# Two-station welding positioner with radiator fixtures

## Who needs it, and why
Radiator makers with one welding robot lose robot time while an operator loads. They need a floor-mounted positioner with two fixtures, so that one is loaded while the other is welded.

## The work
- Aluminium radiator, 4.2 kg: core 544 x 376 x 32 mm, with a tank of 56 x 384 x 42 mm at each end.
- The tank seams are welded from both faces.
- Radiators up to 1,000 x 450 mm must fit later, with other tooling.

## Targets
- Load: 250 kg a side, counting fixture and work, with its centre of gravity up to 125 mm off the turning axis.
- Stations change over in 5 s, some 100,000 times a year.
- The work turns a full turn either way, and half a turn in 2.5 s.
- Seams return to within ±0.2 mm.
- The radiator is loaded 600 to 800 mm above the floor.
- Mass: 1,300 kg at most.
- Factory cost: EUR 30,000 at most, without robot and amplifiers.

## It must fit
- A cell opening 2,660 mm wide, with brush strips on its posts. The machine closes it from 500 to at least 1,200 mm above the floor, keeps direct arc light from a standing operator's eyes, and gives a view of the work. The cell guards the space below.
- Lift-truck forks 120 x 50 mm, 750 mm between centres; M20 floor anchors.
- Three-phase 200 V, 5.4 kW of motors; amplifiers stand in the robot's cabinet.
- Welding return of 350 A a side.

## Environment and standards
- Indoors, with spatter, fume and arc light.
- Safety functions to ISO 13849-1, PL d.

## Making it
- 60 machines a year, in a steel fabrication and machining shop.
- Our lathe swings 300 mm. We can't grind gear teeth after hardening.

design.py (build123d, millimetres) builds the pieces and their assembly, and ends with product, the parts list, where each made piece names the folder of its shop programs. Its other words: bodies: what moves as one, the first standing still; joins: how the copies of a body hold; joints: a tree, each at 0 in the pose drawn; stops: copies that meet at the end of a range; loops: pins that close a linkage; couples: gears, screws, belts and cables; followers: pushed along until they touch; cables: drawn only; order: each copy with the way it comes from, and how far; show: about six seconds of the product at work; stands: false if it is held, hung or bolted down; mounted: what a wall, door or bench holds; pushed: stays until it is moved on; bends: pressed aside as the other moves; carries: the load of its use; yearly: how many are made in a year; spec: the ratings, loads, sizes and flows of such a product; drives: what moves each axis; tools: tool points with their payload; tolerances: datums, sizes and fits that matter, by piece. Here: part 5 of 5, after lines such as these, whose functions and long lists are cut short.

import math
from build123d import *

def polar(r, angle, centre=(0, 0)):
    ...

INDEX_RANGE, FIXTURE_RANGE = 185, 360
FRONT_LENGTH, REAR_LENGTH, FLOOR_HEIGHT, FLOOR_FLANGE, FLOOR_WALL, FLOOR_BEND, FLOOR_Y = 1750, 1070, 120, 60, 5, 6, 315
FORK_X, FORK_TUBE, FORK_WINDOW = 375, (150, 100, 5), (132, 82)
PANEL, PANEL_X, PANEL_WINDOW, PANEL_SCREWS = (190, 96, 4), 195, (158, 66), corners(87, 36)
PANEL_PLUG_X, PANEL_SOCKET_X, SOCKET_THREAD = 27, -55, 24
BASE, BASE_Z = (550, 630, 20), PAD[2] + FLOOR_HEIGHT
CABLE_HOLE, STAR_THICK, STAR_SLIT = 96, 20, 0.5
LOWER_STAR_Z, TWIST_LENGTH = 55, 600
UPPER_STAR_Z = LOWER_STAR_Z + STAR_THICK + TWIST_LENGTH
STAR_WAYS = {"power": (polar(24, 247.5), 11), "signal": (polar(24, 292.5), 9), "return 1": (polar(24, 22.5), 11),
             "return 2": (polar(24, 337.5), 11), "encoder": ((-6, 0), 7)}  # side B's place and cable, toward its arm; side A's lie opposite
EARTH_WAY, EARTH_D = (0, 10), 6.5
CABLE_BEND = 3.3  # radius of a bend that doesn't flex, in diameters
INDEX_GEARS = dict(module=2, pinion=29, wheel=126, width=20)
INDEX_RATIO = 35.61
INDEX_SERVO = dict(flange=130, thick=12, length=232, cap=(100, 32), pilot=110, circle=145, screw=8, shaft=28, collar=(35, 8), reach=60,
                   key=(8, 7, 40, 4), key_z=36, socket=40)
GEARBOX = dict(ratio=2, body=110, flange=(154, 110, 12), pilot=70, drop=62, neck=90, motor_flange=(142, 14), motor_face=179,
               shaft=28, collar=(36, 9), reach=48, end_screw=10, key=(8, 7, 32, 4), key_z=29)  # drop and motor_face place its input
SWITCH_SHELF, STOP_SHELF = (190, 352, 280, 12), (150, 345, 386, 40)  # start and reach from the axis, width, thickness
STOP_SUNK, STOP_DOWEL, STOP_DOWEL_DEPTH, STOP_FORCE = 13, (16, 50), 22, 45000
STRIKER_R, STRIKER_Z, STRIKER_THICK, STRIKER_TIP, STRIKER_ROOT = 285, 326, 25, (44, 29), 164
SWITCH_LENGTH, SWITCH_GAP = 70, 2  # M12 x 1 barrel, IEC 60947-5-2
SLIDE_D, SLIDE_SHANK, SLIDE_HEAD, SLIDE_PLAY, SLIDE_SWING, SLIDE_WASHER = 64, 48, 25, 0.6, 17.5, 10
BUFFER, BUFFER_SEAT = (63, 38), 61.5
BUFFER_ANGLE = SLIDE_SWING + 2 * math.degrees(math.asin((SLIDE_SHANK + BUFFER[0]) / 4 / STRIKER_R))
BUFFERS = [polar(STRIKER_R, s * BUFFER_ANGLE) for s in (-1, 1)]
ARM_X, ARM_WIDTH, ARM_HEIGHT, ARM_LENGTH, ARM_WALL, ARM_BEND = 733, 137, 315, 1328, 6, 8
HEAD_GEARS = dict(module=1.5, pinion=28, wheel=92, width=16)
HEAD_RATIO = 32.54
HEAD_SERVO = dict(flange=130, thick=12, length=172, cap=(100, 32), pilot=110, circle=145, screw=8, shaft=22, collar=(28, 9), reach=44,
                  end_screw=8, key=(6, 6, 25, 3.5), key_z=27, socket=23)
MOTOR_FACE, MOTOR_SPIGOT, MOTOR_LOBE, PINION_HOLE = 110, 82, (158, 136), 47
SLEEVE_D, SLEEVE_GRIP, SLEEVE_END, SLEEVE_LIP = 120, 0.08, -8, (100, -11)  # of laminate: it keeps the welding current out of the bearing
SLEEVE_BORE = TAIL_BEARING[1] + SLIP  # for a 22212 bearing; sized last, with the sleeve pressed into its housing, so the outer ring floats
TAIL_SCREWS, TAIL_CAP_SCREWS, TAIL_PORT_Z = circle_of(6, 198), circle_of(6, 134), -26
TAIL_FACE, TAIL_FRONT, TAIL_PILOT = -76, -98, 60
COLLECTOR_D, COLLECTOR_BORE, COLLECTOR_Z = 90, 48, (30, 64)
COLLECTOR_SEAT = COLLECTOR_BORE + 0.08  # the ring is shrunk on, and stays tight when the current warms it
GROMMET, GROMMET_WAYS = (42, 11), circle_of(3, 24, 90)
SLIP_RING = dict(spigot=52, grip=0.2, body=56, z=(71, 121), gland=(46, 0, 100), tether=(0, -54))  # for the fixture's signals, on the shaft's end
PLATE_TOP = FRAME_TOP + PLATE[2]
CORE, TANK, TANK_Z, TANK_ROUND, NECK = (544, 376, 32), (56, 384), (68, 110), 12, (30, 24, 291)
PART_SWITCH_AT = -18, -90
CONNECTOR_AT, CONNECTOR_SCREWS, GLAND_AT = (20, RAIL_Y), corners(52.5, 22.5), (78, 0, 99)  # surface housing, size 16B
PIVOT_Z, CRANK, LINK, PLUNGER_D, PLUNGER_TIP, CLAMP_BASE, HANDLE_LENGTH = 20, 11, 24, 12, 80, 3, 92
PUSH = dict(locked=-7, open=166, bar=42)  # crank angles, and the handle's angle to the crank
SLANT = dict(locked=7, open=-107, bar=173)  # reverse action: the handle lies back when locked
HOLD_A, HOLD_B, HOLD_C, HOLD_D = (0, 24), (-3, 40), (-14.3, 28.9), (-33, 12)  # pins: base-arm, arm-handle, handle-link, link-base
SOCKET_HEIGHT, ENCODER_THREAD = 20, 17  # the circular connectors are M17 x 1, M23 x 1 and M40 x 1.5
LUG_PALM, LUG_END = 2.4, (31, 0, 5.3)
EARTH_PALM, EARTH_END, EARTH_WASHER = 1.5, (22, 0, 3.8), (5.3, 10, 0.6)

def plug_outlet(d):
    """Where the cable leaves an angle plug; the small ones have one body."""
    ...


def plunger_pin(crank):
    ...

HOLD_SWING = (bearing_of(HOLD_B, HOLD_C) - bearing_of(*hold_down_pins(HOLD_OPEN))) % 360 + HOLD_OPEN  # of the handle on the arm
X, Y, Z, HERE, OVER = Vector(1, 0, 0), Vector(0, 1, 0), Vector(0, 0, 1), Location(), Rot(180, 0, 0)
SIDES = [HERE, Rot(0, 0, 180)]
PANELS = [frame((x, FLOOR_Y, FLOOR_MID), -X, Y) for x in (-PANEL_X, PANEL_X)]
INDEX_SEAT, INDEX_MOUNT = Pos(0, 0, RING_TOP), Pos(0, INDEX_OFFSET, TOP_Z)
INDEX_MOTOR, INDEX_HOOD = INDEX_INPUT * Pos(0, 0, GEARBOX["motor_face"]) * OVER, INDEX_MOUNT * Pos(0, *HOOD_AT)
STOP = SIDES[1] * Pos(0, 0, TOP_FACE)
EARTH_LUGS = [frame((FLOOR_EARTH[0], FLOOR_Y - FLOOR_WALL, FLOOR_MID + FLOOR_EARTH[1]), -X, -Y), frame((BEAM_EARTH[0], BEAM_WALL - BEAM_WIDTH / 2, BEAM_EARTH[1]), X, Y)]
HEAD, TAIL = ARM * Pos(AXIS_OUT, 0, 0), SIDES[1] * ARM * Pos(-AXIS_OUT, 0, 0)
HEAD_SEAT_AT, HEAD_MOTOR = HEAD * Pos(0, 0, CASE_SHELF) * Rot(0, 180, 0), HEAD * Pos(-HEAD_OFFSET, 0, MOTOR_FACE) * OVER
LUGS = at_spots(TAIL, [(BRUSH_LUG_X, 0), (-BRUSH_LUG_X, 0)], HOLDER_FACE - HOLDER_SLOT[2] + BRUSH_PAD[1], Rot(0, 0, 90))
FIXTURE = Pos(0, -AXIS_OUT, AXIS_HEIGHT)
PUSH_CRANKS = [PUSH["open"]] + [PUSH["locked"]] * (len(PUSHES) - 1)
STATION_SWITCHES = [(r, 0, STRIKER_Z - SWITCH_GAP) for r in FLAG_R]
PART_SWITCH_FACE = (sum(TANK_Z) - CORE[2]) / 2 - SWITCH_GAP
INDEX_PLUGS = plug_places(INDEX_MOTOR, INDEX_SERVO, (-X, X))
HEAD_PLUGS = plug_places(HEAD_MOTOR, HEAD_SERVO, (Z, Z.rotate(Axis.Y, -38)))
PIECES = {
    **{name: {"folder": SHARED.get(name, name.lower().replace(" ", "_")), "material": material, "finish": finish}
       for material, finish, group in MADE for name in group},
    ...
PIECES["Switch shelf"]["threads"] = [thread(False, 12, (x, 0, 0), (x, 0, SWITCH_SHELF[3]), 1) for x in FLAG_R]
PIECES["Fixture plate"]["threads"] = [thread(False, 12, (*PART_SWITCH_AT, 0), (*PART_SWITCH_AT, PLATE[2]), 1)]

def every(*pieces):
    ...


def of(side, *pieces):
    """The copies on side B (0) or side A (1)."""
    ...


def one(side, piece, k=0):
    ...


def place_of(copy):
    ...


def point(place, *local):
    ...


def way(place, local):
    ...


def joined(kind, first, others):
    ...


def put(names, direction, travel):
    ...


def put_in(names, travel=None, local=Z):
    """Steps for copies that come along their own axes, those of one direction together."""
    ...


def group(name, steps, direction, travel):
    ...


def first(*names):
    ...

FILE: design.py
BODIES = {
    "pedestal": every("Top plate"),
    "index input": every("Index reducer input", "Index gear", "Index gear screw", "Index gear dowel", "Index bearing inner"),
    "index pinion": every("Index gearbox output", "Index pinion", "Index key", "Index pinion washer", "Index pinion screw"),
    "index rotor": every("Index rotor", "Index motor key", "Index gearbox input"),
    "stop slide": every("Stop slide", "Stop washer", "Stop screw"),
    "H-frame": [*every("Harness strap")[1:], *every("Strap screw")[2:], *of(1, "Cable star", "Earth lug", "Earth washer", "Earth screw"), *every(
        "Beam saddle", "Conduit", "Harness lid", "Harness lid screw", "Outlet O-ring", "Outlet plug", "Head pad", "Tail pad", "Bearing sleeve", "Slip ring stator", "Tether screw",
        "Index reducer output", "Index cable tube", "Index tube screw", "Index tube O-ring", "Index output dowel", "Output flange", "Output screw", "Striker", "Switch flag",
        "Hub plate", "Hub bolt", "Hub dowel", "Front beam channel", "Rear beam channel", "Beam rib", "Beam lid", "Beam lid screw", "Inner arm channel",
        "Outer arm channel", "Arm rib", "Head arm cap", "Tail arm cap", "Head seat", "Tail seat", "Arm lid", "Arm lid screw", "Drive cover", "Drive cover end",
        "Drive cover screw", "Tail cover", "Tail cover screw", "Gear case", "Gear case screw", "Head reducer O-ring", "Motor plate", "Motor plate O-ring",
        "Motor plate screw", "Motor plate dowel", "Head seal", "Head grease nipple", "Head drain plug", "Head power plug", "Head encoder plug", "Head reducer case",
        "Head reducer screw", "Head bearing outer", "Head servo", "Head servo O-ring", "Head servo screw", "Tail housing", "Tail cap", "Tail housing screw",
        "Tail cap screw", "Tail bearing outer", "Tail front seal", "Tail rear seal", "Tail grease nipple", "Brush holder", "Brush", "Brush spring", "Brush keeper",
        "Holder washer", "Holder screw", "Cable lug", "Lug screw", "Screen top rail", "Screen sill", "Wing rail", "Inner post", "Outer post", "Mullion", "Screen stay", "Stay screw",
        "Screen foot", "Screen screw", "Beam strip", "Arm strip", "Centre sheet", "Wing sheet", "Window bezel", "Window pane", "Window retainer", "Window screw")],
}
JOINTS = [
    {"name": "index", "type": "hinge", "on": "pedestal", "moves": "H-frame", "at": point(INDEX_SEAT, 0, 0, 14), "axis": [0, 0, 1], "range": [-INDEX_RANGE, INDEX_RANGE]},
    {"name": "index input", "type": "hinge", "on": "pedestal", "moves": "index input", "at": point(INDEX_SEAT, 0, 0, -65), "axis": [0, 0, 1]},
    {"name": "index pinion", "type": "hinge", "on": "pedestal", "moves": "index pinion", "at": point(INDEX_MOUNT, 0, 0, -10), "axis": [0, 0, 1]},
    {"name": "index rotor", "type": "hinge", "on": "pedestal", "moves": "index rotor", "at": point(INDEX_MOTOR, 0, 0, -10), "axis": [0, 1, 0]},
    {"name": "trailing stop", "type": "hinge", "on": "pedestal", "moves": "stop slide", "at": point(STOP, 0, 0, STOP_SHELF[3] / 2), "axis": [0, 0, 1],
     "range": [-SLIDE_SWING, SLIDE_SWING]},  # it has no pin, but runs in a slot that is curved about the index axis
]
STOPS = [{"joint": "trailing stop", "at": end, "between": ["Stop slide-1", buffer]} for end, buffer in zip((-SLIDE_SWING, SLIDE_SWING), every("Stop buffer"))]
LOOPS, DRIVES, COUPLES, BENDS = [], [], [], []
JOINS = [
    *joined("weld", "Front floor beam-1", [*every("Floor pad")[:2], *every("Floor pad")[4:8], *every("Fork tube", "Base plate")]),
    *joined("weld", "Rear floor beam-1", [*every("Floor pad")[2:4], *every("Floor pad")[8:], *every("Fork tube", "Base plate")]),
    *joined("weld", "Pedestal leg-1", ["Pedestal foot-2", "Leg pad-2", "Cross tube-1", *of(0, "Leg cap")]),
    *joined("weld", "Pedestal leg-2", ["Pedestal foot-1", "Leg pad-1", "Cross tube-1", *of(1, "Leg cap")]),
    *joined("press", "Stop shelf-1", every("Stop buffer")),
    *joined("press", "Top plate-1", every("Index seal", "Ring dowel", "Stop dowel")),
    *joined("weld", "Saddle hanger-1", every("Base plate", "Base saddle")), *joined("weld", "Front beam channel-1", every("Beam saddle")),
    *[[strap, held, "clamp"] for strap, held in zip(every("Harness strap"), ("Cable star-1", "Conduit-1", "Cable star-2"))],
    *joined("press", "Index reducer input-1", every("Index bearing inner", "Index gear dowel")),
    *joined("press", "Index reducer output-1", every("Index output dowel")), *joined("press", "Output flange-1", every("Hub dowel")),
    *joined("weld", "Rear beam channel-1", every("Beam rib", "Front beam channel", "Hub plate", "Striker", "Switch flag", "Inner arm channel")),
    *joined("weld", "Front beam channel-1", every("Hub plate", "Striker", "Switch flag", "Inner arm channel")),
    *joined("weld", "Screen top rail-1", every("Inner post", "Outer post", "Mullion", "Centre sheet", "Wing sheet")),
    *joined("weld", "Screen sill-1", every("Inner post", "Mullion", "Screen foot", "Centre sheet")),
]


def couple(joint, name, k, ratio, gears, shaft):
    """The reducer, and the spur stage ahead of it."""
    COUPLES.append({"follows": f"{joint} input", "drive": joint, "ratio": -ratio, "between": [f"{name} reducer input-{k}", f"{name} reducer output-{k}"], "unit": True})
    COUPLES.append({"follows": f"{joint} {shaft}", "drive": f"{joint} input", "ratio": -gears["wheel"] / gears["pinion"], "between": [f"{name} pinion-{k}", f"{name} gear-{k}"]})


def reducer_steps(name, pick, out):
    return [first(*pick(f"{name} reducer case", f"{name} reducer output", f"{name} reducer input")), *put_in(pick(f"{name} gear dowel"), 45),
            put(pick(f"{name} gear"), -out, 45), *put_in(pick(f"{name} gear screw")), put(pick(f"{name} bearing outer", f"{name} bearing inner"), -out, 30)]


def earth_steps(end, *path):
    return [{"put": of(end, piece), "path": list(path)} for piece in ("Earth lug", "Earth washer", "Earth screw")]


def pinion_steps(name, pick):
    return [*put_in(pick(f"{name} key"), 20), *put_in(pick(f"{name} pinion"), 60), *put_in(pick(f"{name} pinion washer"), 20), *put_in(pick(f"{name} pinion screw"))]


# 9.8 N m x 309 x 0.76 = 2300 N m, and 5400 with the motor held to 23; 3000 rpm / 309 = 58 degrees a second
couple("index", "Index", 1, INDEX_RATIO, INDEX_GEARS, "pinion")
COUPLES.append({"follows": "index rotor", "drive": "index pinion", "ratio": -GEARBOX["ratio"], "between": ["Index gearbox input-1", "Index gearbox output-1"], "unit": True})
DRIVES.append({"joint": "index", "by": ["Index servo-1", "Index rotor-1"], "rated": 2200, "peak": 5400, "speed": 55, "brake": True})

ORDER = [
    first(*every("Floor pad")), put(["Front floor beam-1"], Z, 150), put(every("Fork tube"), Y, 80), put(["Rear floor beam-1"], Y, 150),
    *group("base plate", [first("Base plate-1"), put(["Saddle hanger-1"], -Z, 40), put(["Base saddle-1"], Y, 40)], Z, 120),
    *put_in(every("Earth strap screw")), *earth_steps(0, [0, -100, 0], [0, 0, 120]),
    *group("pedestal", [first(*every("Pedestal leg")), *put_in(every("Leg cap"), 20), put(every("Pedestal foot"), -Z, 30), put(["Cross tube-1"], Z, 80),
                        put(every("Leg pad"), Z, 30)], Z, 100),
    put(every("Foot washer"), Z, 100), put(every("Foot lock washer"), Z, 100), *put_in(every("Foot bolt"), 100),
    *group("index drive", [
        first("Top plate-1"), put(["Index seal-1"], Z, 40), put(["Ring O-ring-1", *every("Ring dowel")], Z, 30),
        put(["Gear ring-1"], Z, 80), put(["Ring O-ring-2"], Z, 20), *group("index reducer", reducer_steps("Index", every, Z), Z, 120),
        *put_in(every("Index reducer screw")), *put_in(every("Index grease nipple", "Index drain plug"), 100),
        *group("index gearbox", [first(*every("Index gearbox case", "Index gearbox output", "Index gearbox input")), put(["Gearbox O-ring-1"], Z, 70),
                                 *pinion_steps("Index", every)], -Z, 90),
        *put_in(every("Gearbox screw"), 130)], Z, 300),
    *put_in(every("Top plate screw"), 150),
    *group("index motor", [first(*every("Index servo", "Index rotor")), *put_in(every("Index motor key"), 20)], Y, 80),
    *put_in(every("Index servo screw"), 240), *put_in(every("Index power plug", "Index encoder plug"), 30), put(["Index hood-1"], Z, 150), *put_in(every("Hood screw")),
    put(["Index tube O-ring-1"], Z, 20), put(["Index cable tube-1"], Z, 200), *put_in(every("Index tube screw")),
    *put_in(every("Index output dowel")), put(["Outlet O-ring-1"], Z, 20), put(["Output flange-1"], Z, 40), *put_in(every("Outlet plug"), 30), *put_in(every("Output screw")),
    *group("trailing stop", [first("Stop shelf-1"), put(every("Stop buffer", "Stop slide"), Z, 60), *put_in(every("Stop washer"), 20), *put_in(every("Stop screw"))], -X, 120),
    *group("station switches", [first("Switch shelf-1"), *put_in(every("Station switch"), 70), *put_in(every("Station switch nut"), 60)], X, 120),
    *put_in(every("Stop dowel", "Shelf screw", "Stop shelf screw"), 160),
    *group("H-frame", [
        first("Rear beam channel-1"), put(every("Beam rib"), -Y, 200), *group("front channel", [first("Front beam channel-1"), put(every("Beam saddle"), Y, 120)], -Y, 150),
        put(every("Hub plate", "Striker", "Switch flag"), -Z, 150),
        *[step for k, out in enumerate((-X, X)) for step in group(f"arm {k + 1}", [
            first(one(k, "Inner arm channel")), put(of(k, "Head seat", "Tail seat", "Arm rib"), out, 150), put(of(k, "Head pad", "Tail pad"), -out, 20), put(of(k, "Outer arm channel"), out, 100),
            *put_in(of(k, "Head arm cap", "Tail arm cap"), 30)], out, 100)]], Z, 200),
    *put_in(every("Hub dowel"), 360), *put_in(every("Hub bolt"), 360), *earth_steps(1, [0, 220, 0]),
    {"put": ["Conduit-1"], "in_place": "threaded"},  # the harness is pulled with it, and waits in the arms
    put(["Cable star-2"], Y, 160), put(every("Harness strap")[1:], Y, 160), *put_in(every("Strap screw")[2:], 160), *put_in(["Harness lid-1"], 30), *put_in(every("Harness lid screw")),
    # The lower star goes on from below, with the floor frame on trestles and the index axis at 0
    *[{"put": [copy], "path": [[0, 60, 0], [0, 0, -55]]} for copy in ("Cable star-1", "Harness strap-1")], *put_in(every("Strap screw")[:2], FLOOR_Y + 20),
    *group("connector plates", [first(*every("Connector plate")), *put_in(every("Panel connector", "Welding socket"), 40), *put_in(every("Socket nut"), 40),
                                *put_in(every("Panel connector screw"))], Y, 70),
    *put_in(every("Connector plate screw")),
]


def add_joint(name, kind, on, members, at, axis, **more):
    BODIES[name] = members
    JOINTS.append({"name": name, "type": kind, "on": on, "moves": name, "at": at, "axis": axis, **more})


def add_push_clamp(side, name, kind, k, action, crank, carried):
    """A slider-crank that locks past centre; the handle's joint counts from the way it stands."""
    body = f"fixture {'BA'[side]}"
    base, handle, link, plunger, grip = [one(side, f"{kind} {part}", k) for part in ("base", "handle", "link", "plunger", "grip")]
    place, ends = place_of(base), sorted((action["locked"] - crank, action["open"] - crank))
    pin = way(place, -Y)
    add_joint(name, "hinge", body, [handle, grip], point(place, 0, 0, PIVOT_Z), pin, range=ends, holds_by=[handle, base])  # the clamping force holds it on its lug, past centre
    add_joint(f"{name} link", "hinge", name, [link], point(place_of(link), 0, 0, 0), pin)
    add_joint(f"{name} plunger", "slide", body, [plunger, *carried], point(place, 49, 0, PIVOT_Z), way(place, X),
              range=[plunger_pin(action["open"]) - plunger_pin(crank), CRANK + LINK - plunger_pin(crank)])
    LOOPS.append({"between": [f"{name} link", f"{name} plunger"], "at": point(place_of(plunger), 0, 0, 0), "axis": pin})
    STOPS.extend({"joint": name, "at": end, "between": [handle, base]} for end in ends)
    JOINS.append([grip, handle, "press"])
    return [first(base, handle, link, plunger), *put_in([grip], 60, X), put(carried[:1], way(place, X), 30), *put_in(carried[1:2], 80)]


def add_hold_down(side, name, k):
    """A four-bar that locks past centre."""
    body = f"fixture {'BA'[side]}"
    base, arm, handle, link, grip, bumper = [one(side, f"Hold-down {part}", k) for part in ("base", "arm", "handle", "link", "grip", "bumper")]
    place = place_of(base)
    pin, (a, b, c, d) = way(place, Y), [point(place, x, 0, z) for x, z in (HOLD_A, HOLD_B, HOLD_C, HOLD_D)]
    add_joint(f"{name} arm", "hinge", body, [arm, bumper], a, pin)
    add_joint(name, "hinge", f"{name} arm", [handle, grip], b, pin, range=[0, HOLD_SWING], holds_by=[handle, base])  # likewise past centre
    add_joint(f"{name} link", "hinge", body, [link], d, pin)
    LOOPS.append({"between": [f"{name} link", name], "at": c, "axis": pin})
    STOPS.extend({"joint": name, "at": end, "between": [handle, base]} for end in (0, HOLD_SWING))
    JOINS.append([grip, handle, "press"])
    BENDS.append([bumper, one(side, "Radiator")])
    return [first(base, arm, handle, link, bumper), *put_in([grip], 60, X)]


def add_side(side):
    """A headstock, a tailstock and the fixture between them."""
    letter, turn = "BA"[side], SIDES[side]
    name, head, tail = f"fixture {letter}", turn * HEAD, turn * TAIL
    left, back = Vector(way(head, Z)), Vector(way(turn, Y))  # left is outward at the headstock

    def pick(*pieces):
        return of(side, *pieces)

    def join(kind, piece, *others):
        JOINS.extend(joined(kind, one(side, piece), pick(*others)))

    add_joint(name, "hinge", "H-frame", pick(
        "Head reducer output", "Head cable tube", "Head tube screw", "Head tube O-ring", "Head output dowel", "Head faceplate", "Head faceplate screw", "Tail shaft",
        "Tail faceplate", "Collector ring", "Tail faceplate screw", "Tail faceplate dowel", "Cable grommet", "Slip ring rotor", "Tail bearing inner", "Locknut",
        "Frame insulator", "Screw bush", "Frame washer", "Ceramic dowel", "Long rail", "End rail", "Rail cap",
        "Long strip", "End strip", "End plate", "Frame shim", "Frame screw", "Frame dowel", "Earth bolt", "Earth nut", "Jack screw", "Fixture plate", "Plate screw", "Plate dowel", "Plate stop",
        "Plate stop screw", "Tank rest", "Rest screw", "Stop post", "Post screw", "Core pin", "Clamp riser", "Clamp wedge", "Riser screw", "Push clamp base",
        "Slant clamp base", "Hold-down base", "Clamp screw", "Rod guide", "Guide screw", "Radiator", "Part switch", "Part switch nut", "Connector housing",
        "Connector hood", "Connector screw"), point(head, 0, 0, 0), list(-left), range=[-FIXTURE_RANGE, FIXTURE_RANGE])
    add_joint(f"{name} input", "hinge", "H-frame", pick("Head reducer input", "Head gear", "Head gear screw", "Head gear dowel", "Head bearing inner"),
              point(head, 0, 0, MOTOR_SPIGOT + 5), list(-left))
    add_joint(f"{name} rotor", "hinge", "H-frame", pick("Head rotor", "Head pinion", "Head key", "Head pinion washer", "Head pinion screw"),
              point(turn * HEAD_MOTOR, 0, 0, -10), list(-left))
    # 5.7 N m x 107 x 0.76 = 463 N m, and 1220 from the motor's peak of 15; 2000 rpm / 107 = 112 degrees a second
    couple(name, "Head", side + 1, HEAD_RATIO, HEAD_GEARS, "rotor")
    DRIVES.append({"joint": name, "by": pick("Head servo", "Head rotor"), "rated": 450, "peak": 1200, "speed": 110, "brake": True})

    join("weld", "Inner arm channel", "Head seat", "Tail seat", "Head pad", "Tail pad", "Arm rib", "Outer arm channel", "Head arm cap", "Tail arm cap")
    join("weld", "Outer arm channel", "Head arm cap", "Tail arm cap")
    join("weld", "Drive cover", "Drive cover end")
    join("weld", "Inner post", "Wing rail", "Wing sheet")
    join("weld", "Outer post", "Wing rail", "Wing sheet")
    join("press", "Motor plate", "Head seal", "Motor plate dowel")
    join("press", "Head reducer input", "Head bearing inner", "Head gear dowel")
    join("press", "Head reducer output", "Head output dowel")
    join("press", "Tail shaft", "Tail bearing inner", "Collector ring", "Tail faceplate dowel", "Slip ring rotor")
    join("press", "Tail housing", "Tail rear seal", "Bearing sleeve")
    join("press", "Tail cap", "Tail front seal")
    join("press", "Tail faceplate", "Cable grommet")
    join("press", "Fixture plate", "Core pin")
    JOINS.extend(joined("weld", one(side, "End rail", 0), pick("Earth nut")))
    join("rests", "Radiator", "Tank rest")  # the eight clamps hold it there, also upside down
    for k, rail in enumerate(pick("End rail")):
        JOINS.extend(joined("weld", rail, [*pick("Long rail"), *pick("Rail cap")[2 * k:2 * k + 2], one(side, "End strip", k), one(side, "End plate", k)]))
        JOINS.extend(joined("weld", one(side, "Long strip", k), [one(side, "Long rail", k), *pick("End strip")]))
        JOINS.append([one(side, "Long strip", k), one(side, "Plate dowel", k), "press"])
        JOINS.extend(joined("press", one(side, "End plate", k), pick(("Ceramic dowel", "Frame dowel")[k])))

    clamps, pushed = [], zip(pick("Pusher", "Push block"), pick("Pusher screw", "Push block screw"), *[pick(f"Pusher {part}", f"Block {part}") for part in ("spindle", "bumper", "nut")])
    for k, (place, carried) in enumerate(zip(("front left", "front right", "low front", "low rear"), pushed)):
        steps = add_push_clamp(side, f"{place} clamp {letter}", "Push clamp", k, PUSH, PUSH_CRANKS[4 * side + k], list(carried))
        clamps += [{"group": f"{place} clamp {letter}", "steps": steps + put_in(carried[2:4], 40) + put_in(carried[4:], 20)},
                   {"put": [f"@{place} clamp {letter}"], "path": [way(place_of(one(side, "Push clamp base", k)), -5 * X), [0, 0, 150]]}]
        BENDS.append([carried[3], one(side, "Radiator")])
    for k, place in enumerate(("front", "rear")):
        carried = [one(side, piece, k) for piece in ("Rod carrier", "Carrier screw", "Press rod", "Rod set screw", "Rod cap")]
        steps = add_push_clamp(side, f"{place} slant clamp {letter}", "Slant clamp", k, SLANT, SLANT["locked"], carried)
        clamps += group(f"{place} slant clamp {letter}", steps, Z, 150)
        clamps += group(f"{place} hold-down {letter}", add_hold_down(side, f"{place} hold-down {letter}", k), Z, 100)
        JOINS.append([carried[4], carried[2], "press"])
        BENDS.append([carried[4], one(side, "Radiator")])

    ORDER.extend([
        put(pick("Gear case"), -left, 120), *put_in(pick("Gear case screw")), *put_in(pick("Head drain plug"), 60), put(pick("Head reducer O-ring"), -left, 50),
        *group(f"reducer {letter}", reducer_steps("Head", pick, -left), -left, 140), *put_in(pick("Head reducer screw"), 100),
        *group(f"motor plate {letter}", [first(*pick("Motor plate")), put(pick("Head seal"), -left, 40), put(pick("Motor plate O-ring"), -left, 20), *put_in(pick("Head grease nipple"), 20)], left, 80),
        *put_in(pick("Motor plate dowel"), 70), *put_in(pick("Motor plate screw"), 70),
        put(pick("Head tube O-ring"), -left, 20), put(pick("Head cable tube"), -left, 160), *put_in(pick("Head tube screw")),
        *group(f"motor {letter}", [first(*pick("Head servo", "Head rotor")), put(pick("Head servo O-ring"), -left, 70), *pinion_steps("Head", pick)], left, 100),
        *put_in(pick("Head servo screw"), 200), *put_in(pick("Head power plug", "Head encoder plug"), 70),
        *put_in(pick("Head output dowel"), 40), put(pick("Head faceplate"), -left, 40), *put_in(pick("Head faceplate screw")),
        *group(f"tailstock {letter}", [
            first(*pick("Tail housing")), put(pick("Bearing sleeve"), left, 60), put(pick("Tail rear seal"), left, 80), *put_in(pick("Tail grease nipple"), 50),
            *group(f"tail shaft {letter}", [first(*pick("Tail cap")), put(pick("Tail front seal"), -left, 30), put(pick("Tail shaft"), left, 140),
                                            put(pick("Tail bearing outer", "Tail bearing inner"), -left, 120), put(pick("Locknut"), -left, 90)], left, 140),
            *put_in(pick("Tail cap screw"), 50), put(pick("Collector ring"), -left, 50)], left, 100),
        *put_in(pick("Tail housing screw"), 110), put(pick("Tail faceplate"), left, 40), *put_in(pick("Tail faceplate dowel")), *put_in(pick("Tail faceplate screw")),
        put(pick("Cable grommet"), left, 30), put(pick("Brush holder"), -left, 130),
        *[step for k in range(2) for step in group(f"brush {letter}{k + 1}", [first(one(side, "Brush", k)), *put_in([one(side, "Brush spring", k)], 30)], -left, 120)],
        put(pick("Brush keeper", "Cable lug"), -left, 90), put(pick("Holder washer"), -left, 90), *put_in(pick("Holder screw", "Lug screw"), 140),
        put(pick("Slip ring rotor", "Slip ring stator"), -left, 100), *put_in(pick("Tether screw"), 100),
        *group(f"frame {letter}", [first(*pick("End rail")), put(pick("Earth nut"), -back, 40), *put_in(pick("Rail cap"), 20), put(pick("Long rail"), Z, 80), put(pick("Long strip"), Z, 30),
                                   put(pick("End strip"), Z, 30), *put_in(pick("End plate"), 30), *put_in(pick("Earth bolt", "Jack screw"), 40)], Z, 320),
        put(pick("Frame insulator", "Frame shim"), -Z, 130), *put_in(pick("Ceramic dowel", "Frame dowel"), 120),
        *[step for piece in ("Screw bush", "Frame washer", "Frame screw") for step in put_in(pick(piece), 130)],
        *group(f"tooling {letter}", [
            first(*pick("Fixture plate")), put(pick("Tank rest", "Stop post", "Core pin", "Clamp riser", "Clamp wedge", "Part switch"), Z, 130),
            put(pick("Part switch nut"), Z, 130), *put_in(pick("Rest screw", "Post screw", "Riser screw"), 140),
            put(pick("Connector housing", "Connector hood"), Z, 130), *put_in(pick("Connector screw"), 140), put(pick("Radiator"), Z, 120),  # the master part, on which the clamps are set
            *put_in(pick("Rod guide"), 100), *put_in(pick("Guide screw"), 100), *clamps, *put_in(pick("Clamp screw"), 150), put(pick("Rod cap"), Z, 60),
            *put_in(pick("Press rod"), 170), *put_in(pick("Rod set screw"), 40)], Z, 250),
        *put_in(pick("Plate dowel"), 200), *put_in(pick("Plate screw"), 200), put(pick("Plate stop"), Z, 200), *put_in(pick("Plate stop screw"), 200),
        *group(f"drive cover {letter}", [first(*pick("Drive cover")), put([one(side, "Drive cover end", 0)], Z, 20), put([one(side, "Drive cover end", 1)], -Z, 20)], left, 170),
        *put_in(pick("Drive cover screw"), 170), *put_in(pick("Tail cover", "Arm lid"), 30), *put_in(pick("Tail cover screw", "Arm lid screw")),
    ])


add_side(0)
add_side(1)
ORDER += [
    put(["Beam lid-1"], Z, 30), *put_in(every("Beam lid screw")),
    *group("screen", [first("Screen top rail-1"), put(every("Inner post", "Outer post", "Mullion"), -Z, 50), put(every("Screen sill", "Wing rail"), -Y, 50),
                      put(every("Screen foot"), -Z, 30), put(every("Centre sheet", "Wing sheet"), Y, 60),
                      put(every("Window bezel"), -Y, 60), put(every("Window pane"), Y, 60), put(every("Window retainer"), Y, 60), *put_in(every("Window screw"), 60)], Z, 400),
    put(every("Beam strip"), Z, 60), *put_in(every("Screen screw"), 60), put(every("Arm strip"), Y, 120), put(every("Screen stay"), -Y, 60),
    *[{"put": of(k, "Stay screw"), "path": [[out, 0, 0], [0, -60, 0]]} for k, out in enumerate((70, -70))],
]


def run(body, d, *corners, place=HERE):
    """Points along straights that meet in bends."""
    ends = [(place * Pos(corner)).position for corner in corners]
    ways = [(b - a).normalized() for a, b in zip(ends, ends[1:])]
    stations = [(ends[0], ways[0])]
    for corner, before, after in zip(ends[1:], ways, ways[1:]):
        reach = CABLE_BEND * d * math.tan(math.radians(before.get_angle(after)) / 2)
        stations += [(corner - before * reach, before), (corner + after * reach, after)]
    return [[body, [round(v, 2) for v in at], [round(v, 4) + 0.0 for v in heading]] for at, heading in [*stations, (ends[-1], ways[-1])]]


def cable(d, finish, *runs):
    return {"d": d, "finish": finish, "through": [station for part in runs for station in part]}


def outlet(place, local, ahead):
    """Where a cable leaves its plug or lug, and a point further on."""
    return point(place, *local), point(place, local[0] + ahead, *local[1:])


def past_stars(d):
    """The levels at which a cable has turned aside, over the upper star and under the lower one."""
    radius = math.ceil(CABLE_BEND * d)
    return UPPER_STAR_Z + STAR_THICK + radius, LOWER_STAR_Z - radius


def down_conduit(d, x, y, above, below):
    """Into the upper star, straight down the index axis to the lower one, and on inside the floor frame."""
    # Drawn without its slack, which lies in long waves between the stars
    high, low = past_stars(d)
    free = [[body, [round(x, 2), round(y, 2), z], [0, 0, -1]] for body, z in (("H-frame", UPPER_STAR_Z), ("pedestal", LOWER_STAR_Z + STAR_THICK))]
    return [*run("H-frame", d, *above, (x, y, high), (x, y, UPPER_STAR_Z + STAR_THICK)), *free, *run("pedestal", d, (x, y, LOWER_STAR_Z), (x, y, low), *below)]


def to_panel(lane, level, panel, x, z=0, socket=False):
    """Back between the fork tubes, into the rear of a connector or welding socket."""
    end = point(PANELS[panel], (PANEL_SOCKET_X if socket else PANEL_PLUG_X) - x, z, PANEL[2] - (28 if socket else 24))
    return [(end[0], lane, level), (end[0], 250, end[2]), end]


GREY_CABLE = "#a4a7ab rubber"
BEAM_LEVEL, RISE_X = 680, (260, 140)  # the highest way through the beam's ribs, and where the cables rise from there to the upper star
# In the floor frame five cables cross others on the way to their panel: how far from the axis each turns back, its lane, and its level
CROSSINGS = {("power", 1): (85, 100, 18), ("encoder", 0): (-60, 80, 44), ("encoder", 1): (60, 65, 44), ("signal", 0): (110, 45, 50), ("signal", 1): (-85, 100, 44)}


def harness(side, name, finish, start, *pin):
    """From an arm along the beam, and down the conduit to the rear panels."""
    (x, y), d = STAR_WAYS[name]
    x, y, _ = point(SIDES[side], x, y, 0)
    start, (high, low) = [point(SIDES[side], *spot) for spot in start], past_stars(d)
    arm, ahead, level = start[-1][0], math.copysign(130, start[-1][1]), min(start[-1][2], BEAM_LEVEL)
    rise = [(math.copysign(u, arm), y, z) for u, z in zip(RISE_X, (level, high))]
    reach, lane, under = CROSSINGS.get((name, side), (None, y, low))
    across = [(reach, y, low), (reach, lane, under)] if reach else []
    return cable(d, finish, down_conduit(d, x, y, [*start, (arm, ahead, level), (arm, y, level), *rise], [*across, *to_panel(lane, under, *pin)]))

def side_cables(side):
    fixture, turn, (_, y, z) = f"fixture {'BA'[side]}", SIDES[side], point(Pos(*CONNECTOR_AT, PLATE_TOP), *GLAND_AT)
    bore, way_in = ARM_X + TAIL_FRONT, GROMMET_WAYS[0][1]
    loop = run(fixture, 9, (CONNECTOR_AT[0] + GLAND_AT[0], y, z), (190, y, z), (330, y, PLATE_TOP + 5), (480, 200, PLATE_TOP + 5), (588, 130, 15), (588, 62, 77),
               (588, 0, 77), (588, 0, way_in), (bore + 30, 0, way_in), (bore + 110, 0, 0), (ARM_X + SLIP_RING["spigot"], 0, 0), place=turn * FIXTURE)
    near, far = [outlet(lug, LUG_END, ahead) for lug, ahead in zip(LUGS, (40, 58))]
    under_plate = run(fixture, 5, (*PART_SWITCH_AT, PART_SWITCH_FACE - SWITCH_LENGTH), (*PART_SWITCH_AT, -18), (CONNECTOR_AT[0], 120, -18),
                      (CONNECTOR_AT[0], 120, PLATE_TOP + 24), (CONNECTOR_AT[0], CONNECTOR_AT[1] - 36, PLATE_TOP + 24), place=turn * FIXTURE)
    power = [*outlet(HEAD_PLUGS[0], plug_outlet(HEAD_SERVO["socket"]), 56), point(HEAD, -230, 90, 86)]
    encoder = [*outlet(HEAD_PLUGS[1], plug_outlet(ENCODER_THREAD), 36), point(HEAD, -142, 82, 117), point(HEAD, -180, 60, 117), point(HEAD, -270, 40, 102)]
    return [
        harness(side, "power", "orange rubber", power, 0, (-12, 12)[side]),
        harness(side, "encoder", "green rubber", encoder, 1, (-6, 6)[side], -8),
        harness(side, "signal", GREY_CABLE, outlet(TAIL, SLIP_RING["gland"], 124), 1, (18, -18)[side], -8),
        harness(side, "return 1", "black rubber", [*far, point(TAIL, 40, 89, 70), point(TAIL, 160, 89, 86)], 1 - side, -5.5, 0, True),
        harness(side, "return 2", "black rubber", [*near, point(TAIL, 150, 71, 70)], 1 - side, 5.5, 0, True),
        cable(9, GREY_CABLE, loop), cable(5, "black rubber", under_plate),
    ]


def switch_cable(face, y, pin):
    x, tail = face[0], face[2] - SWITCH_LENGTH
    gap = (BASE[0] + 2 * FORK_X - FORK_TUBE[0]) / 4  # between base plate and fork tube
    return cable(5, "black rubber", run("pedestal", 5, (x, 0, tail), (x, 0, tail - 20), (gap, y, 185), (gap, y, 120), *to_panel(y, 120, 1, pin, 9)))


def earth_lead():
    """From the beam's front wall, down the conduit, to the rear floor beam."""
    (floor, _), (beam, ahead) = [outlet(lug, EARTH_END, 43) for lug in EARTH_LUGS]
    (x, y), (high, low), behind, lane, beside = EARTH_WAY, past_stars(EARTH_D), 70, 140, -105
    return cable(EARTH_D, "#8fae2a rubber", down_conduit(EARTH_D, x, y, [beam, ahead, (ahead[0], behind, ahead[2]), (ahead[0], behind, high), (x, behind, high)],
                                                         [(x, lane, low), (beside, lane, low), (beside, *floor[1:]), floor]))


def index_cable(d, finish, plug, size):
    """The cabinet's own cable, from the index motor's plug down to the floor."""
    start, (x, y, z) = outlet(plug, plug_outlet(size), 60)
    return cable(d, finish, run("pedestal", d, start, (x, y, z), (x, y + 130, d / 2), (x, 760, d / 2)))


# Supply, all from the robot's cabinet through the two rear connectors and the index motor's own plugs:
#   3 x 200 V 50 Hz, through a 25 A breaker and two safety contactors to three servo amplifiers, which give the index motor 18 A (42 A peak)
#     and each fixture motor 7.6 A (21 A peak), and trip on overload or on a motor's thermal protector.
#     Each amplifier has its own two-channel safe torque off and safe brake output, PL d, worked by the safety controller.
#   Earth runs in each motor cable; a 10 mm2 lead of its own bonds the H-frame to the floor frame, past the index bearing.
#   24 V DC, fused at 5 A, for brakes and switches. 5 V 0.3 A from each amplifier for its encoder, with the battery that keeps its count.
# Index motor and brake (0.8 A): amplifier 1; orange 4G4 + 2 x 0.75 screened, straight to the motor's 70 A plug.
# Fixture motors and brakes (0.4 A): amplifiers 2 and 3; orange 4G1.5 + 2 x 0.75 screened, left connector (40 A), 30 A plugs.
# Three absolute encoders: each to its amplifier; green 3 x 2 x 0.25 screened; right connector, and the index motor's own plug.
# Two station switches, each with two self-testing outputs: two pairs of inputs of the safety controller; 4 x 0.34, right connector.
# Part switch on each fixture: 3 x 0.34 to the fixture's connector, then grey 12 x 0.5 through the tail shaft and its slip ring to the right connector and a PLC input.
# Stop buttons and gate (in the cell): two channels to the safety controller, which stops all axes, then drops both contactors and all brakes.
# Light curtain (in the cell), while it is broken: torque off and brake on for the index axis and for the fixture on the operator's side. The robot's
#   side goes on working only while exactly one station switch is made; otherwise all three axes are off.
# Index interlock, from the absolute encoders: between the stations both fixtures are held within 45 degrees of level, either way up, so a clamp
#   that was left open passes over the index motor's hood
# All eleven cables in the conduit are torsion cable for robots, rated for 360 degrees a metre each way, and are not tied to each other between
#   the stars. The four returns are unscreened rope-lay single cores in polyurethane, as on a spot-welding robot's wrist.
# The fixtures carry only 24 V and the welding return. They have no earth lead, which would draw welding current.
# Welding return, 350 A: fixture, tail shim, tail shaft, collector ring, two brushes, 2 x 35 mm2 to that side's welding socket. Frame insulator,
#   screw bushes, ceramic dowels, bearing sleeve and brush holder part it from the H-frame, so no bearing and no earth lead lies beside it.
CABLES = [
    *side_cables(0), *side_cables(1), switch_cable(STATION_SWITCHES[1], 70, 8), switch_cable(STATION_SWITCHES[0], 30, -8),
    index_cable(14, "orange rubber", INDEX_PLUGS[0], INDEX_SERVO["socket"]), index_cable(7, "green rubber", INDEX_PLUGS[1], ENCODER_THREAD), earth_lead(),
]

product = {
    "name": "Two-station H-frame welding positioner with radiator fixtures",
    "yearly": 60,
    "pieces": PIECES,
    "bodies": BODIES,
    "joins": JOINS,
    "joints": JOINTS,
    "stops": STOPS,
    "loops": LOOPS,
    "couples": COUPLES,
    "followers": [{"joint": "trailing stop", "between": ["Stop slide-1", "Striker-1"], "pushed": True}],
    "bends": BENDS,
    "drives": DRIVES,
    "tools": [{"on": one(side, "Fixture plate"), "at": point(SIDES[side] * FIXTURE, 0, 0, sum(TANK_Z) / 2), "payload_kg": 250} for side in range(2)],
    "carries": [{"on": [plate_copy], "newtons": 2450} for plate_copy in every("Fixture plate")],
    "cables": CABLES,
    "order": ORDER,
    "show": [
        {"move": {"front left clamp B": PUSH["locked"] - PUSH["open"]}, "seconds": 0.5},
        {"move": {"index": 180}, "seconds": 1.8},
        {"move": {"fixture B": 180}, "seconds": 1},
        {"move": {"fixture B": 0}, "seconds": 0.9},
        {"move": {"index": 0}, "seconds": 1.8},
        {"move": {"fixture A": 180, "fixture B": 40}, "seconds": 1},
    ],
    "tolerances": {
        "Tail housing": {"features": [{"at": [SLEEVE_D / 2, 0, TAIL_PORT_Z], "size": "H7"}]},
        "Bearing sleeve": {"features": [{"at": [(SLEEVE_D + SLEEVE_GRIP) / 2, 0, TAIL_PORT_Z], "size": "h7"}, {"at": [SLEEVE_BORE / 2, 0, TAIL_PORT_Z], "size": "H7"}]},
        "Tail shaft": {"features": [{"at": [COLLECTOR_SEAT / 2, 0, sum(COLLECTOR_Z) / 2], "size": "h6"}]},
        "Collector ring": {"features": [{"at": [COLLECTOR_BORE / 2, 0, sum(COLLECTOR_Z) / 2], "size": "H7"}]},
        # Each of these pairs is screwed together, reamed through for its dowels, and kept as a pair
        "together": [["Stop shelf", "Top plate"], ["Motor plate", "Gear case"], ["Tail faceplate", "Tail shaft"],
                     ["End plate", "Head faceplate"], ["End plate", "Tail faceplate"]]},
    "stands": False,
    "mounted": every("Floor pad")[:6],
    "spec": {"grams": 1100000, "volts": 200, "watts": 5400,
             "loads": [{"on": "Striker-1", "newtons": STOP_FORCE, "way": [0, -1, 0], "at": [STRIKER_R, STRIKER_TIP[0] / 2, STRIKER_Z + 10]},  # an overrun into the stop
                       {"on": "Stop shelf-1", "newtons": STOP_FORCE, "way": way(STOP, Vector(*polar(1, BUFFER_ANGLE + 90))),
                        "at": point(STOP, *polar(BUFFER_SEAT / 2, BUFFER_ANGLE + 90, BUFFERS[1]), STOP_SHELF[3] / 2)}]},
}
